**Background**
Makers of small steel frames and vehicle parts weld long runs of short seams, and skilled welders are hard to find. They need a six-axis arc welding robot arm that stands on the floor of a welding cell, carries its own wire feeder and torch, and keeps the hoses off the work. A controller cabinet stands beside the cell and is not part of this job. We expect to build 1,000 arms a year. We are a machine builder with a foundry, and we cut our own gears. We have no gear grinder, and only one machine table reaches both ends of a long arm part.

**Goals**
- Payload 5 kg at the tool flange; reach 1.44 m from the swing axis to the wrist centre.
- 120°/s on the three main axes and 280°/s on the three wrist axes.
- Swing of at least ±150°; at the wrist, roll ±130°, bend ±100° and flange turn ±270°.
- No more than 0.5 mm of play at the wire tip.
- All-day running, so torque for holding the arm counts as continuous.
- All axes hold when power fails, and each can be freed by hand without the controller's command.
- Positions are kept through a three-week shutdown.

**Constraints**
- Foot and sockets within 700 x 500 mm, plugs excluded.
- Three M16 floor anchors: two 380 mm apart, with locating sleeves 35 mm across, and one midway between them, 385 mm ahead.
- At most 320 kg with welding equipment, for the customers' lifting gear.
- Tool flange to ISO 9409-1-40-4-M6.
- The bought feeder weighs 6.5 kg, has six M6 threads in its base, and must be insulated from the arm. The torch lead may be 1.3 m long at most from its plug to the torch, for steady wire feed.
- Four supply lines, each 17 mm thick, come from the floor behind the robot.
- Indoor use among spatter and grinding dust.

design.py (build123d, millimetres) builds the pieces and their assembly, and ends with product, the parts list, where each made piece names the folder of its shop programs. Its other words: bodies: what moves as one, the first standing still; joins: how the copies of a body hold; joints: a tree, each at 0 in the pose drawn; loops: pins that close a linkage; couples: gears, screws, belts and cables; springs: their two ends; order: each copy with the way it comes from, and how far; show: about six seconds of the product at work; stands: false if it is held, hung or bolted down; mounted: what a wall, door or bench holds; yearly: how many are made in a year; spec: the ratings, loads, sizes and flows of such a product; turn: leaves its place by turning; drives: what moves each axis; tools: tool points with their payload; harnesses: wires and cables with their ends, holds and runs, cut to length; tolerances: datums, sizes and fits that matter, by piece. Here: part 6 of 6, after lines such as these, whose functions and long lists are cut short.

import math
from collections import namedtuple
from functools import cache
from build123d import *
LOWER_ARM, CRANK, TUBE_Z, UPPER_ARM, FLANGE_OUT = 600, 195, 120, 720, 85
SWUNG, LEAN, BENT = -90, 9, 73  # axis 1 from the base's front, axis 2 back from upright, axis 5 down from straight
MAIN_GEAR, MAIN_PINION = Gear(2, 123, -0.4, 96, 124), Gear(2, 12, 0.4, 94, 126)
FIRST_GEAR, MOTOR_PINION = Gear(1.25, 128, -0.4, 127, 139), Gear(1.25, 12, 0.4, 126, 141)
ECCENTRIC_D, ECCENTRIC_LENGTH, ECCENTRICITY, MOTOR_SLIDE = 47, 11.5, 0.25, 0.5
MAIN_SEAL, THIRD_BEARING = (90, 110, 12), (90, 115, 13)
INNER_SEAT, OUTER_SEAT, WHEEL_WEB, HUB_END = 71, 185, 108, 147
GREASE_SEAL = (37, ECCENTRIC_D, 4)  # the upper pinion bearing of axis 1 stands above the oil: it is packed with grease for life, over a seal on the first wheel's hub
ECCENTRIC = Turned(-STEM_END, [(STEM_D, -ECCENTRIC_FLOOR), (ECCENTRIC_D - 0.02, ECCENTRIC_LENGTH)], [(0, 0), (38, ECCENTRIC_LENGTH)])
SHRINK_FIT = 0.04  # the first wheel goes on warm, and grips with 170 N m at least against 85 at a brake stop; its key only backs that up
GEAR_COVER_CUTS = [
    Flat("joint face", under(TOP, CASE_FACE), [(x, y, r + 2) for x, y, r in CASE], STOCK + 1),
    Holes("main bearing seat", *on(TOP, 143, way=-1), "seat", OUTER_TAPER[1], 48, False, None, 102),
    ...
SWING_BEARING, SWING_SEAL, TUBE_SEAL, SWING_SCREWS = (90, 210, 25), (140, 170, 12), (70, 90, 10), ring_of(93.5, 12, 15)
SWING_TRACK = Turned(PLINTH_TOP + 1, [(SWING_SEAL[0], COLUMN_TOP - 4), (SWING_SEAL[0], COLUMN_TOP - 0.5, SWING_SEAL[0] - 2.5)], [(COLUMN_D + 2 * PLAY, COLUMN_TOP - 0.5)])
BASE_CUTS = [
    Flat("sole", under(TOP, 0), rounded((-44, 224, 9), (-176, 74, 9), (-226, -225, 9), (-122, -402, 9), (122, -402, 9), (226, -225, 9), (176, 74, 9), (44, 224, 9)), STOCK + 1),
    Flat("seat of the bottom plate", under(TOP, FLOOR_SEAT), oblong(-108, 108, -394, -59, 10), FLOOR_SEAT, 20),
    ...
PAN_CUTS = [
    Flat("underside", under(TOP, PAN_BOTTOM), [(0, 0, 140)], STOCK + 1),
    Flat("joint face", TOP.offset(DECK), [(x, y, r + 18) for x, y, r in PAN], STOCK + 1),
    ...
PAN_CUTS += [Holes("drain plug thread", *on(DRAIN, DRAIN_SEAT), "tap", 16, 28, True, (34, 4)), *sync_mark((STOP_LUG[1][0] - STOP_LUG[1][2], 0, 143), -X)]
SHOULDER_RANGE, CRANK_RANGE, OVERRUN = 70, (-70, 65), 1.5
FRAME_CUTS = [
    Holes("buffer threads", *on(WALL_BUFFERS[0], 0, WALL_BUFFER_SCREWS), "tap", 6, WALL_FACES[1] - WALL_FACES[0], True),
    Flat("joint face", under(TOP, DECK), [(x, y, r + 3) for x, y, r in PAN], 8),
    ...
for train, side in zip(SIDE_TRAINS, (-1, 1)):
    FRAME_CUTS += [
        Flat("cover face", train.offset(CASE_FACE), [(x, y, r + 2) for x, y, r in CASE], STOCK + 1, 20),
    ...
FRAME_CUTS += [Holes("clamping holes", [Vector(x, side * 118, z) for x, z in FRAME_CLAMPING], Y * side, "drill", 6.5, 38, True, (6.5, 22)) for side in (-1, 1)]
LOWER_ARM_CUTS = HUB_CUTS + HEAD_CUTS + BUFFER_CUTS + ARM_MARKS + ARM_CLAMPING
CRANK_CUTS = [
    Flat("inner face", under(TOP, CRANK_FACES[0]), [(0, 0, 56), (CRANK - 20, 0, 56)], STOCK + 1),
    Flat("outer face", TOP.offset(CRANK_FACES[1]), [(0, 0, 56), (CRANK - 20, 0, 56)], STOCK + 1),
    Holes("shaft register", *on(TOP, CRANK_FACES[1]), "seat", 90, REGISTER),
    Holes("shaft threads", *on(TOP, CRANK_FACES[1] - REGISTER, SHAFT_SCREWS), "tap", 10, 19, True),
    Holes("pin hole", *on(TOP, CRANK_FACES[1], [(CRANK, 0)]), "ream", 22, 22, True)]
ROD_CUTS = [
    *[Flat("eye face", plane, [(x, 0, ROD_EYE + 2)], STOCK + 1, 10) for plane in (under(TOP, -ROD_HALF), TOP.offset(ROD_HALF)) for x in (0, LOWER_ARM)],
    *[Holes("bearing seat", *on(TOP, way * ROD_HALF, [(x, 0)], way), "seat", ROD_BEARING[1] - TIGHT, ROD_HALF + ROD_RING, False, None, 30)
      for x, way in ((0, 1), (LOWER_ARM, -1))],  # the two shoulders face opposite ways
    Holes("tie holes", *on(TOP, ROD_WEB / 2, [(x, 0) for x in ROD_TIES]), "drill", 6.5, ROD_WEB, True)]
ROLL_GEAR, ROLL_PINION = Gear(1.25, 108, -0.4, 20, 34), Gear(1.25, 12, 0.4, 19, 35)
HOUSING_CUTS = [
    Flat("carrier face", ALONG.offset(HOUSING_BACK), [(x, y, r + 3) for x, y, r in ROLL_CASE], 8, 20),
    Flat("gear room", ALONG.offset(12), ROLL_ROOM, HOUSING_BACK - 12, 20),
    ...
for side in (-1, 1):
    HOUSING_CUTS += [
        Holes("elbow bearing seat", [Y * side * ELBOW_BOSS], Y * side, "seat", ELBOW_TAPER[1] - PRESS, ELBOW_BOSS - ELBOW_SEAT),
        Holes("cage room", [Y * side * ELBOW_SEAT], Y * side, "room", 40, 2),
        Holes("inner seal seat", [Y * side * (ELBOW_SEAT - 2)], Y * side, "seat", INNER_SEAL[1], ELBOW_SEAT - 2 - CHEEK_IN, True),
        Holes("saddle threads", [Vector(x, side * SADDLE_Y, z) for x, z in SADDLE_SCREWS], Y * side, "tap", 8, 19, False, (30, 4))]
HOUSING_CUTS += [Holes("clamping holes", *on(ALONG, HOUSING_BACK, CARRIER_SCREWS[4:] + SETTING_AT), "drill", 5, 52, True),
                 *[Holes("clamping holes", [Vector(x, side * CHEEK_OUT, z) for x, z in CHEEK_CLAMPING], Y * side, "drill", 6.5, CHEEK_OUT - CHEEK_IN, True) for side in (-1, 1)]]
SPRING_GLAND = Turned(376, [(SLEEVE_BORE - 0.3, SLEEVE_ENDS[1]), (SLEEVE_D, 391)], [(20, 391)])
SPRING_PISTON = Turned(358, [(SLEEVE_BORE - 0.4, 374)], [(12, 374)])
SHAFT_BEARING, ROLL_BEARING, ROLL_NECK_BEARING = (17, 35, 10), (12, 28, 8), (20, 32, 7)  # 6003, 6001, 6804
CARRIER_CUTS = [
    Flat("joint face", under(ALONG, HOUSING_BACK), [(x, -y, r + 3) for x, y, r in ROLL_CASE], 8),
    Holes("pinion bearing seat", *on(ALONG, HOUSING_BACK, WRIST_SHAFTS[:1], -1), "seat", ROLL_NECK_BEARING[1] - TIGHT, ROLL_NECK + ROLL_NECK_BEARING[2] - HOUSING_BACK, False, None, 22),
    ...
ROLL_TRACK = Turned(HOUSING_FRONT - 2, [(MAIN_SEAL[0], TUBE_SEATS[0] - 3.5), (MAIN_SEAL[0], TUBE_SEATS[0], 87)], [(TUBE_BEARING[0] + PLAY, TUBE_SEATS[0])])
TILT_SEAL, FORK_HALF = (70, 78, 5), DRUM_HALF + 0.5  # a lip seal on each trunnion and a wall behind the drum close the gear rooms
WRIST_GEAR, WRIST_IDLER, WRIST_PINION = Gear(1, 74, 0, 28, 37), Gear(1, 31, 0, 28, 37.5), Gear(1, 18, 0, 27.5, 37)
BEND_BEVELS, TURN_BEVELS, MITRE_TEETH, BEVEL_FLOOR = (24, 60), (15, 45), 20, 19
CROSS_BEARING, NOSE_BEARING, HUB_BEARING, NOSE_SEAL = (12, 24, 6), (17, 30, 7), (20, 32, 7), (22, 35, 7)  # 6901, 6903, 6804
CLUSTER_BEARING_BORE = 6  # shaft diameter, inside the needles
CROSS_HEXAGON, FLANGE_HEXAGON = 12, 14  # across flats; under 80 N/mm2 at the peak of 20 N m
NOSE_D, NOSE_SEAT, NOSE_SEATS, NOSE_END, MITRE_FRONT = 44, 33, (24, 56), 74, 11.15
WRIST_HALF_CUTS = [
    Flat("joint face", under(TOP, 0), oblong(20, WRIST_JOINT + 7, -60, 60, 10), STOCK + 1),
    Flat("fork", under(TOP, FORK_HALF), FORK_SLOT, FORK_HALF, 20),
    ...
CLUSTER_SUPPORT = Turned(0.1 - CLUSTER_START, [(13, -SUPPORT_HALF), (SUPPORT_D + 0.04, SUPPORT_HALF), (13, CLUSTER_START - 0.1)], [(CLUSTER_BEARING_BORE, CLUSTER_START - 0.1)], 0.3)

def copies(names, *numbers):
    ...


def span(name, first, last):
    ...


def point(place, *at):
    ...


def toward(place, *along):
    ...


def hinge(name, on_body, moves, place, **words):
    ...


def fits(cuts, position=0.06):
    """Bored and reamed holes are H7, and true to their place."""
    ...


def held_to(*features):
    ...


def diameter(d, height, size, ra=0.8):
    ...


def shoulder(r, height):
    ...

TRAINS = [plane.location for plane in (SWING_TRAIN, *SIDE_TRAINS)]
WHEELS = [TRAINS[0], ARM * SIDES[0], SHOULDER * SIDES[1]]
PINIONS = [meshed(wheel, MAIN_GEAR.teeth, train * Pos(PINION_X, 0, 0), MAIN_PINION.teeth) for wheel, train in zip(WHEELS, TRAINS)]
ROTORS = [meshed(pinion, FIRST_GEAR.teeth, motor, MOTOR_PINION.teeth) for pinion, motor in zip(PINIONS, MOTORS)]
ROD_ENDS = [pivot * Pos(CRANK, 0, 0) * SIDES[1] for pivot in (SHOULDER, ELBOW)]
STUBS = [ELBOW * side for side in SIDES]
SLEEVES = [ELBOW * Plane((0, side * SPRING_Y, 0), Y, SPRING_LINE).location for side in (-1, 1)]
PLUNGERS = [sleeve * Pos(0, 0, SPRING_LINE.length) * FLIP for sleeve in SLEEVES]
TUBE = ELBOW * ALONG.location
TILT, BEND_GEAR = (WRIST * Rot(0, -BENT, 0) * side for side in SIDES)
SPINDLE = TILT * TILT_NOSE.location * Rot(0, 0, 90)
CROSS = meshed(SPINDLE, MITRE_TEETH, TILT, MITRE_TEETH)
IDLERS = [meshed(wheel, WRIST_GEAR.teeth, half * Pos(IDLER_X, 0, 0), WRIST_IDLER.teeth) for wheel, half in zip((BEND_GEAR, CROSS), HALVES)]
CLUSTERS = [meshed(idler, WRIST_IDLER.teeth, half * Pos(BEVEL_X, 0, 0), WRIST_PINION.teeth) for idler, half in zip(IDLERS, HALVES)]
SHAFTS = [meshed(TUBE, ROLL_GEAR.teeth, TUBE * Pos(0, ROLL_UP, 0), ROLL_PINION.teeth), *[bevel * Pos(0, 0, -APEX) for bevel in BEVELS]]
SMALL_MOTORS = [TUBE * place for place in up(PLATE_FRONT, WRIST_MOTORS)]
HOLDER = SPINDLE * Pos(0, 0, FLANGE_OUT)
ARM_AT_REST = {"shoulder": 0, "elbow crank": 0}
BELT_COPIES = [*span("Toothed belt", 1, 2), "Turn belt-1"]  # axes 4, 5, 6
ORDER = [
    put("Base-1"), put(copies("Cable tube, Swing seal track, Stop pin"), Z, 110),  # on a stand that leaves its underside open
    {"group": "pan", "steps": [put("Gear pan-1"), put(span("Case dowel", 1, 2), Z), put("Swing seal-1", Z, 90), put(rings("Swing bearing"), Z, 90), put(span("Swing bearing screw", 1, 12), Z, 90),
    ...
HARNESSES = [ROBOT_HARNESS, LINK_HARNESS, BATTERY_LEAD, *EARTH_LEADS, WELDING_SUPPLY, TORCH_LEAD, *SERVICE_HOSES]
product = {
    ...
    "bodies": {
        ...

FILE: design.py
        "frame": [*copies("Gear pan, Swing seal, Swing bearing outer ring, Drain plug, Frame, Tube seal"),
            *copies("Outrigger, Post socket, Post nut, Post, Boom, Boom tip"), *copies("Hanger screw, Hanger nut, Hose hanger, Hose strap"),
            *span("Swing bearing screw", 1, 12), *span("Motor screw", 1, 12), *span("Deck screw", 1, 8), *span("Case dowel", 1, 6),
            *span("Pinion bearing outer ring", 1, 6), *span("Eccentric cup, Stem O-ring, Stem nut", 1, 6), *span("Cap screw", 1, 6), *span("Connection box screw", 1, 9),
            *copies("Grease seal"), *copies("Pinion cap, Wall buffer", 1, 2), *span("Wall buffer screw", 1, 4),
            *copies("Pinion shim, Main motor, Connection box, Motor lid, Main brake, Main resolver, Motor O-ring", 1, 2, 3), *copies("Outrigger screw", 1, 2, 3),
            *copies("Inner main bearing outer ring, Outer main bearing outer ring, Main shim, Main seal, Gear cover, Bearing cap", 1, 2),
            *copies("Spring pin, Eye washer, Eye nut, Lifting ear, Post screw", 1, 2), *span("Cover screw", 1, 20), *span("Oil plug", 1, 5), *span("Lid screw", 1, 15),
            *copies("Cable clamp", 2), *copies("Clamp screw, Rod end race", 3, 4), *span("Ear screw with thread lock", 1, 4)],
        "lower arm": [*copies("Main wheel", 2), *span("Wheel screw", 1, 12),
            *copies("Shoulder shaft, Friction shim, Shaft cap, Inner main bearing inner ring, Outer main bearing inner ring, Lower arm"),
            *copies("Third bearing outer ring, Stop dog"), *span("Shaft screw", 1, 6),
            *copies("Arm buffer, Dog screw, Elbow stub, Elbow bearing inner ring, Elbow shim, Rod end race, Eye screw", 1, 2), *span("Buffer screw", 1, 4)],
        "crank": [*copies("Main wheel", 3), *span("Wheel screw", 13, 24), *copies("Crank shaft, Third bearing inner ring, Crank, Crank pin, Crank washer, Crank spacer"),
            *copies("Crank nut, Rod bearing inner ring"), *span("Shaft screw", 7, 12),
            *copies("Friction shim, Shaft cap, Inner main bearing inner ring, Outer main bearing inner ring", 2)],
        "pinion 1": [*copies("Pinion shaft, First wheel, Pinion key"), *copies("Pinion bearing inner ring", 1, 2)],
        "pinion 2": [*copies("Pinion shaft, First wheel, Pinion key", 2), *copies("Pinion bearing inner ring", 3, 4)],
        "pinion 3": [*copies("Pinion shaft, First wheel, Pinion key", 3), *copies("Pinion bearing inner ring", 5, 6)],
        "upper arm": [*copies("Main seal", 3), *copies("Hose clamp, Rod pin, Rod sleeve, Elbow housing, Motor carrier, Roll bearing outer ring"),
            *copies("Roll neck bearing outer ring, Keeper washer, Keeper screw, Belt cover, Arm dowel, Setting pin"), *copies("Grommet, Small grommet, Plate grommet, Small plate grommet"), *span("Access plug", 1, 6),
            *copies("Feeder saddle, Hose arm, Insulating plate, Wire feeder"),
            *copies("Feeder door, Torch plug, Box plate, Junction box"), *copies("Hose coupling", 1, 2), *copies("Clamp screw", 5, 6), *copies("Clamp nut", 3, 4),
            *copies("Rod bearing inner ring, Roll stop pin, Shaft bearing outer ring", 2),
            *copies("Elbow bearing outer ring, Elbow seal, Inner elbow seal, Grease nipple, Tube bearing outer ring, Door screw, Box screw", 1, 2), *span("Carrier screw", 1, 6),
            *span("Insulating bush", 1, 6), *span("Feeder washer", 1, 6), *span("Feeder screw with thread lock", 1, 6),
            *copies("Wrist motor, Wrist brake, Wrist resolver", 1, 2, 3), *BELT_COPIES, *span("Wrist motor screw", 1, 12), *span("Belt cover screw", 1, 4),
            *span("Saddle screw with thread lock", 1, 4)],
        "rotor 1": [*copies("Main motor rotor")],
        "rotor 2": [*copies("Main motor rotor", 2)],
        "rotor 3": [*copies("Main motor rotor", 3)],
        "parallel rod": [*copies("Parallel rod"), *copies("Rod bearing outer ring", 1, 2)],
        "spring sleeve 1": [*copies("Spring sleeve, Spring head, Spring gland, Gland bush, Balancing spring, Rod end"), *copies("Jam nut")],
        "spring sleeve 2": [*copies("Spring sleeve, Spring head, Spring gland, Gland bush, Balancing spring, Rod end", 2), *copies("Jam nut", 2)],
        "spring rod 1": [*copies("Spring rod, Spring piston"), *copies("Rod end, Jam nut", 3)],
        "spring rod 2": [*copies("Spring rod, Spring piston", 2), *copies("Rod end, Jam nut", 4)],
        "arm tube": [*copies("Arm tube, Roll seal track, Tube shim, Roll wheel, Roll stop pin, Bearing plate, Shaft bearing outer ring"), *copies("Cluster pin, Cluster support"),
            *copies("Tube bearing inner ring, Wrist half, Half screw, Grease screw, Wrist plug, Idler pin, Idler lock screw, Idler plug", 1, 2), *copies("Cross bearing outer ring, Wrist shim, Tilt seal, Idler bearing needles", 1, 2),
            *span("Roll wheel screw", 1, 6), *copies("Arm dowel", 2, 3), *span("Wrist screw", 1, 4), *span("Cluster bearing needles", 1, 4)],
        "tool": [*copies("Arm dowel", 4), *copies("Shaft bearing inner ring", 3),
            *copies("Flange mitre gear, Gear screw, Nose bearing inner ring, Spindle spacer, Spindle shim, Tool flange, Torch holder, Torch clamp screw"),
            *copies("Torch body, Torch neck, Contact tip, Gas nozzle"), *span("Holder screw", 1, 4)],
        "roll shaft": [*copies("Roll shaft, Roll bearing inner ring, Roll neck bearing inner ring, Roll pulley, Pulley screw")],
        "bend shaft": [*copies("Bend shaft, Steady bush, Bend pulley, Bend bevel pinion"), *copies("Shaft bearing inner ring, Shaft bush", 1, 2), *copies("Pulley screw", 2)],
        "turn shaft": [*copies("Turn shaft, Turn pulley, Turn bevel pinion"), *copies("Pulley screw", 3)],
        "tilt body": [*copies("Shaft bearing outer ring", 3), *copies("Tilt body, Bend wheel, Nose, Nose bearing outer ring, Nose seal"), *span("Bend wheel screw", 1, 4),
            *copies("Cross bearing outer ring", 3), *copies("Hub bearing outer ring")],
        "rotor 4": [*copies("Wrist motor rotor, Motor pulley"), *copies("Pulley screw", 4)],
        "rotor 5": [*copies("Wrist motor rotor, Motor pulley", 2), *copies("Pulley screw", 5)],
        "rotor 6": [*copies("Wrist motor rotor, Motor pulley", 3), *copies("Pulley screw", 6)],
        "bend idler": [*copies("Idler, Idler bearing cup")],
        "turn idler": [*copies("Idler, Idler bearing cup", 2)],
        "bend cluster": [*copies("Cluster, Bend bevel wheel"), *copies("Cluster bearing cup", 1, 2)],
        "turn cluster": [*copies("Cluster", 2), *copies("Cluster bearing cup", 3, 4), *copies("Turn bevel wheel")],
        "cross shaft": [*copies("Cross shaft, Cross shim, Cross mitre gear, Hub bearing inner ring"), *span("Cross bearing inner ring", 1, 3)],
        "turn wheel": [*copies("Turn wheel")],
    },

    # The joint faces of the oil rooms (pan, gear covers, bearing caps) and of the wrist are closed with flange sealant; the wrist and the roll gears are greased
    # Elbow stubs, rod pin, spring pistons, nose and the screws of shafts, wheels and pulleys go in with thread lock; cap screws are 12.9
    "joins": [
        *[[a, b, "press"] for a, b in [
            ("Cable tube-1", "Base-1"), ("Stop pin-1", "Base-1"), ("Swing seal-1", "Gear pan-1"), ("Tube seal-1", "Frame-1"), ("Case dowel-1", "Gear pan-1"),
            ("Case dowel-2", "Gear pan-1"), ("Case dowel-3", "Frame-1"), ("Case dowel-4", "Frame-1"), ("Case dowel-5", "Frame-1"), ("Case dowel-6", "Frame-1"),
            *zip(span("Pinion bearing outer ring", 1, 6), span("Eccentric cup", 1, 6)), *[(plug, "Motor carrier-1") for plug in span("Access plug", 1, 6)],
            *zip(span("First wheel", 1, 3), span("Pinion shaft", 1, 3)), *zip(span("Pinion cap", 1, 2), span("Gear cover", 1, 2)), ("Grease seal-1", "Frame-1"),
            ("Inner elbow seal-1", "Elbow housing-1"), ("Inner elbow seal-2", "Elbow housing-1"), ("Cluster support-1", "Wrist half-1"), ("Cluster support-1", "Wrist half-2"),
            ("Pinion bearing inner ring-1", "Pinion shaft-1"), ("Pinion bearing inner ring-2", "Pinion shaft-1"), ("Pinion bearing inner ring-3", "Pinion shaft-2"),
            ("Pinion bearing inner ring-4", "Pinion shaft-2"), ("Pinion bearing inner ring-5", "Pinion shaft-3"), ("Pinion bearing inner ring-6", "Pinion shaft-3"),
            ("Shaft cap-1", "Shoulder shaft-1"), ("Shaft cap-2", "Crank shaft-1"), ("Inner main bearing outer ring-1", "Frame-1"),
            ("Inner main bearing outer ring-2", "Frame-1"), ("Inner main bearing inner ring-1", "Shoulder shaft-1"), ("Inner main bearing inner ring-2", "Crank shaft-1"),
            ("Outer main bearing inner ring-1", "Shoulder shaft-1"), ("Outer main bearing inner ring-2", "Crank shaft-1"), ("Main seal-1", "Frame-1"),
            ("Main seal-2", "Frame-1"), ("Main seal-3", "Elbow housing-1"), ("Third bearing inner ring-1", "Crank shaft-1"), ("Crank pin-1", "Crank-1"),
            ("Rod bearing outer ring-1", "Parallel rod-1"), ("Rod bearing outer ring-2", "Parallel rod-1"), ("Rod sleeve-1", "Elbow housing-1"),
            ("Elbow bearing outer ring-1", "Elbow housing-1"), ("Elbow bearing outer ring-2", "Elbow housing-1"),
            *zip(span("Elbow bearing inner ring", 1, 2), span("Elbow stub", 1, 2)), ("Elbow seal-1", "Elbow housing-1"), ("Elbow seal-2", "Elbow housing-1"), ("Gland bush-1", "Spring gland-1"),
            ("Gland bush-2", "Spring gland-2"), ("Spring pin-1", "Frame-1"), ("Spring pin-2", "Frame-1"), ("Tube bearing outer ring-1", "Elbow housing-1"),
            ("Tube bearing outer ring-2", "Elbow housing-1"), ("Tube bearing inner ring-1", "Arm tube-1"), ("Tube bearing inner ring-2", "Arm tube-1"),
            ("Arm dowel-1", "Elbow housing-1"), ("Arm dowel-2", "Arm tube-1"), ("Arm dowel-3", "Arm tube-1"),
            ("Arm dowel-4", "Torch holder-1"), ("Roll stop pin-1", "Roll wheel-1"), ("Roll stop pin-2", "Motor carrier-1"),
            ("Roll bearing outer ring-1", "Motor carrier-1"), ("Roll bearing inner ring-1", "Roll shaft-1"), ("Roll neck bearing outer ring-1", "Motor carrier-1"),
            ("Roll neck bearing inner ring-1", "Roll shaft-1"), ("Shaft bearing outer ring-1", "Bearing plate-1"),
            ("Shaft bearing outer ring-3", "Nose-1"), ("Shaft bearing inner ring-1", "Bend shaft-1"), ("Shaft bearing inner ring-2", "Bend shaft-1"),
            ("Shaft bearing inner ring-3", "Tool flange-1"), ("Shaft bush-1", "Bend shaft-1"), ("Shaft bush-2", "Bend shaft-1"), ("Plate grommet-1", "Motor carrier-1"),
            ("Small plate grommet-1", "Motor carrier-1"), ("Steady bush-1", "Bend shaft-1"), ("Cluster pin-1", "Wrist half-1"),
            *[(f"{name}-{n}", f"Wrist half-{n}") for name in ("Wrist plug", "Idler plug", "Tilt seal") for n in (1, 2)],
            *zip(span("Idler bearing cup", 1, 2), span("Idler", 1, 2)), *zip(span("Cluster bearing cup", 1, 4), copies("Cluster", 1, 1, 2, 2)),
            ("Cross mitre gear-1", "Cross shaft-1"), ("Flange mitre gear-1", "Tool flange-1"),
            ("Bend bevel wheel-1", "Cluster-1"), ("Turn bevel wheel-1", "Cluster-2"), ("Bend bevel pinion-1", "Bend shaft-1"), ("Turn bevel pinion-1", "Turn shaft-1"),
            ("Cross bearing outer ring-1", "Wrist half-1"), ("Cross bearing outer ring-2", "Wrist half-2"), ("Cross bearing outer ring-3", "Bend wheel-1"),
            ("Hub bearing outer ring-1", "Tilt body-1"), ("Cross bearing inner ring-1", "Cross shaft-1"), ("Cross bearing inner ring-2", "Cross shaft-1"),
            ("Cross bearing inner ring-3", "Cross shaft-1"), ("Hub bearing inner ring-1", "Cross mitre gear-1"), ("Nose bearing outer ring-1", "Nose-1"),
            ("Nose bearing inner ring-1", "Tool flange-1"), ("Nose seal-1", "Nose-1"),
        ]],
        *[[f"Spring {end}-{n}", f"Spring sleeve-{n}", "weld"] for end in ("head", "gland") for n in (1, 2)],  # TIG
        ["Post socket-1", "Outrigger-1", "weld"], ["Post-1", "Boom-1", "weld"], ["Boom-1", "Boom tip-1", "weld"],  # MAG
        ["Torch body-1", "Torch holder-1", "clamp"], ["Grommet-1", "Belt cover-1", "snap"], ["Small grommet-1", "Belt cover-1", "snap"],
        *[[a, b, "clamp"] for n, axis in enumerate(("Roll", "Bend", "Turn"), 1) for a, b in ((f"{axis} pulley-1", f"{axis} shaft-1"), (f"Motor pulley-{n}", f"Wrist motor rotor-{n}"))],
        *[[a, b, "glue"] for a, b in [  # retaining compound, which also seals under the tracks
            ("Swing seal track-1", "Base-1"), ("Roll seal track-1", "Arm tube-1")]],
        ["Third bearing outer ring-1", "Lower arm-1", "glue"],  # slow retaining compound, which sets once both shafts are in line
        ["Hose strap-1", "Hose hanger-1", "linked"]],
    # Axis 3 is the crank's angle against the horizon: the upper arm goes from 70 degrees below level to 65 above, and the crank no further, at any lean.
    # Within that, the controller keeps the upper arm between 65 degrees up and 70 down from square to the lower arm. With the lower arm more than 50 degrees
    # back, it lifts the upper arm no more than 20 degrees, for the rod to clear the swing motor. Each range stands alone here
    "joints": [
        hinge("swing", "base", "frame", TRAINS[0], range=[-170 - SWUNG, 170 - SWUNG]),
        hinge("shoulder", "frame", "lower arm", WHEELS[1], range=[LEAN - SHOULDER_RANGE, LEAN + SHOULDER_RANGE], after={"elbow crank": 0}),
        hinge("elbow crank", "frame", "crank", WHEELS[2], range=list(CRANK_RANGE), after={"shoulder": LEAN}),
        hinge("elbow", "lower arm", "upper arm", STUBS[1]),
        hinge("rod", "crank", "parallel rod", ROD_ENDS[0]),
        hinge("roll", "upper arm", "arm tube", TUBE, range=[-150, 150]),
        hinge("bend", "arm tube", "tilt body", BEND_GEAR, range=[BENT - 115, BENT + 115], after={**ARM_AT_REST, "turn": 90}),
        hinge("turn", "tilt body", "tool", SPINDLE, range=[-300, 300], after={**ARM_AT_REST, "bend": 0}),
        *[hinge(f"{name} {k + 1}", "frame", f"{name} {k + 1}", places[k]) for name, places in (("pinion", PINIONS), ("rotor", ROTORS)) for k in range(3)],
        *[hinge(f"rotor {k + 4}", "upper arm", f"rotor {k + 4}", SMALL_MOTORS[k]) for k in range(3)],
        hinge("roll shaft", "upper arm", "roll shaft", SHAFTS[0]), hinge("cross shaft", "tilt body", "cross shaft", CROSS), hinge("turn wheel", "arm tube", "turn wheel", CROSS),
        *[hinge(f"{axis} {name}", "arm tube", f"{axis} {name}", places[k]) for name, places in (("idler", IDLERS), ("cluster", CLUSTERS), ("shaft", SHAFTS[1:])) for k, axis in enumerate(("bend", "turn"))],
        *[hinge(f"spring swing {n}", "lower arm", f"spring sleeve {n}", SLEEVES[n - 1] * Rot(0, 90, 0)) for n in (1, 2)],
        *[{"name": f"spring stroke {n}", "type": "slide", "on": f"spring sleeve {n}", "moves": f"spring rod {n}", "at": point(PLUNGERS[n - 1]), "axis": toward(SLEEVES[0]), "range": [-4, 132]} for n in (1, 2)]],
    "loops": [{"between": ["parallel rod", "upper arm"], "at": point(ROD_ENDS[1]), "axis": [0, 1, 0]},
              {"between": ["turn wheel", "cross shaft"], "at": point(CROSS, 0, CROSS_HEXAGON / 2, 33), "axis": toward(CROSS)},  # fast on the hexagon, no pin; both turn by bend and turn together
              *[{"between": [f"spring rod {n}", "frame"], "at": point(PLUNGERS[n - 1]), "axis": [0, 1, 0]} for n in (1, 2)]],
    "couples": [
        *[{"follows": follows, "drive": drive, "ratio": ratio, "between": [a, b]} for follows, drive, ratio, a, b in [
            *[(f"pinion {n}", axis, sense * MAIN_GEAR.teeth / MAIN_PINION.teeth, f"Pinion shaft-{n}", f"Main wheel-{n}") for n, axis, sense in ((1, "swing", 1), (2, "shoulder", -1), (3, "elbow crank", -1))],
            *[(f"rotor {n}", f"pinion {n}", -FIRST_GEAR.teeth / MOTOR_PINION.teeth, f"Main motor rotor-{n}", f"First wheel-{n}") for n in (1, 2, 3)],
            ("roll shaft", "roll", -ROLL_GEAR.teeth / ROLL_PINION.teeth, "Roll shaft-1", "Roll wheel-1"),
            ("cross shaft", "turn", -1, "Cross mitre gear-1", "Flange mitre gear-1"),
            *[row for n, axis, drive, pair in ((1, "bend", "bend", BEND_BEVELS), (2, "turn", "turn wheel", TURN_BEVELS)) for row in (
                (f"{axis} idler", drive, -WRIST_GEAR.teeth / WRIST_IDLER.teeth, f"Idler-{n}", f"{axis.title()} wheel-1"),
                (f"{axis} cluster", f"{axis} idler", -WRIST_IDLER.teeth / WRIST_PINION.teeth, f"Cluster-{n}", f"Idler-{n}"),
                (f"{axis} shaft", f"{axis} cluster", -pair[1] / pair[0], f"{axis.title()} bevel pinion-1", f"{axis.title()} bevel wheel-1"))]]],
        *[{"follows": f"rotor {n + 3}", "drive": f"{axis} shaft", "between": [f"Motor pulley-{n}", f"{axis.title()} pulley-1"], "belt": BELT_COPIES[n - 1]} for n, axis in enumerate(("roll", "bend", "turn"), 1)]],
    "springs": [{"copy": f"Balancing spring-{n}", "from": [f"spring rod {n}", point(PLUNGERS[n - 1], 0, 0, SPRING_PISTON.start)],
                 "to": [f"spring sleeve {n}", point(SLEEVES[n - 1], 0, 0, SPRING_GLAND.start)]} for n in (1, 2)],
    # Rated: 4 N m x 109 x 0.9 on axes 1 to 3, 0.64 N m x 27 x 0.93 on axis 4, and x 31 x 0.85 on axis 5; axis 6 and the peaks are the drives' current limits.
    # At full stretch the shoulder is asked 430 N m, of which the two springs take 175.
    "drives": [
        *[{"joint": axis, "by": copies("Main motor, Main motor rotor", n), "rated": 390, "peak": 800, "speed": 120, "brake": True} for n, axis in enumerate(("swing", "shoulder", "elbow crank"), 1)],
        {"joint": "roll", "by": copies("Wrist motor, Wrist motor rotor", 1), "rated": 16, "peak": 40, "speed": 280, "brake": True},
        {"joint": "bend", "by": copies("Wrist motor, Wrist motor rotor", 2), "rated": 16, "peak": 36, "speed": 280, "brake": True, "with": "roll"},
        {"joint": "turn", "by": copies("Wrist motor, Wrist motor rotor", 3), "rated": 8, "peak": 20, "speed": 280, "brake": True, "with": "bend"}],
    "tools": [{"on": "Tool flange-1", "at": point(HOLDER), "payload_kg": 5}],
    # Rails, all but that of the release buttons from the controller's cabinet, which holds their fuses and is left out:
    #   six servo drives, 3 x 230 V: axes 1 to 3 3.5 A (limited to 7.2), axes 4 to 6 1.2 A (limited to 3); power socket 1 to 24, harness Robot, plugs m1 to m6
    #   brakes 24 V 2.4 A: power socket 26 and 27, brake release board (3.15 A fuse; a diode, a 40 V clamp and a sealed button for each coil), plugs m1 to m6
    #   release buttons 24 V 0.5 A: power socket 25 and 27, from the release pack alone; its plug replaces the cabinet's, and joins 5 to 7 and 9 to 11, the phases of axes 2 and 3
    #   logic 24 V 0.3 A and RS-422: signal socket 1, harness Serial link, measurement board (5 V, and 3 V that the 3.6 V battery backs), resolvers on plugs r1 to r6
    #   twelve user signals 24 V 0.5 A: signal socket 2, harness Robot, junction box
    #   welding 350 A and feeder 42 V 5 A from the power source: harness Welding supply; the feeder is insulated by its plate and the bushes of its screws
    # Stop circuit: two channels (stop buttons, gate, enabling switch) open two contactors in the cabinet, which cut the drives and LIFT; the brakes close.
    # LIFT has no free-wheel diode there, so each coil empties into its clamp, in about 20 ms.
    "harnesses": HARNESSES,
    "order": ORDER,
    "show": [{"move": {"swing": -25, "shoulder": 35, "elbow crank": -18, "roll": -10, "bend": 18, "turn": -20}, "seconds": 1.2},
             {"move": {"swing": 20, "shoulder": 38, "elbow crank": -16, "roll": 20, "bend": 22, "turn": 40}, "seconds": 2.4, "steady": True},
             {"move": {"swing": 60, "shoulder": -35, "elbow crank": 15, "roll": -45, "bend": 50, "turn": -60}, "seconds": 1.4},
             {"move": {"swing": 0, "shoulder": 0, "elbow crank": 0, "roll": 0, "bend": 0, "turn": 0}, "seconds": 1.2}],
    "tolerances": {
        **{name: fits(cuts) for name, cuts in (("Base", BASE_CUTS), ("Gear pan", PAN_CUTS), ("Gear cover", GEAR_COVER_CUTS), ("Crank", CRANK_CUTS),
                                               ("Parallel rod", ROD_CUTS), ("Elbow housing", HOUSING_CUTS), ("Motor carrier", CARRIER_CUTS), ("Wrist half", WRIST_HALF_CUTS))},
        "Frame": fits(FRAME_CUTS, 0.08), "Lower arm": fits(LOWER_ARM_CUTS, 0.1),
        **{name: {"general": "ISO 2768-mK", "features": [{"at": [0, 0, z], "d": d, "size": "h9", "ra": 0.4} for z in heights]} for name, d, heights in (
            ("Swing seal track", SWING_SEAL[0], [SWING_TRACK.start + 9]), ("Roll seal track", MAIN_SEAL[0], [ROLL_TRACK.start + 6]), ("Tilt body", TILT_SEAL[0], [-25, 25]))},  # plunge ground
        "First wheel": held_to(diameter(20, FIRST_GEAR.end, "H5"), diameter(GREASE_SEAL[0], HUB_END - 3, "h9", 0.4)),
        "Pinion shaft": held_to(diameter(20 + SHRINK_FIT, FIRST_GEAR.end, "js5")),
        "Eccentric cup": held_to(diameter(ECCENTRIC.outside[1][0], ECCENTRIC_LENGTH / 2, "h6")),
        "Cluster support": held_to(diameter(CLUSTER_SUPPORT.outside[1][0], 0, "js6"), diameter(CLUSTER_BEARING_BORE, 0, "H7")),
        "Nose": held_to(diameter(NOSE_BEARING[1], NOSE_SEATS[0] + 3, "JS6"), diameter(SHAFT_BEARING[1], NOSE_SEATS[1] + 5, "JS6"),
                        shoulder(14, NOSE_SEATS[0] + NOSE_BEARING[2]), shoulder(16, NOSE_SEATS[1])),
        "Tool flange": held_to(diameter(17, NOSE_SEATS[1], "js6"), diameter(25, FLANGE_OUT - 3, "H7"), shoulder(9.5, NOSE_SEATS[1] + SHAFT_BEARING[2])),
        "together": [["Gear pan", "Frame"], ["Frame", "Gear cover"]]},  # the dowel holes get a last pass through both
    "stands": False,
    "mounted": ["Base-1"],
    "spec": {"grams": 250000, "mates": [["Tool flange-1", "PCD 40"]]},
}
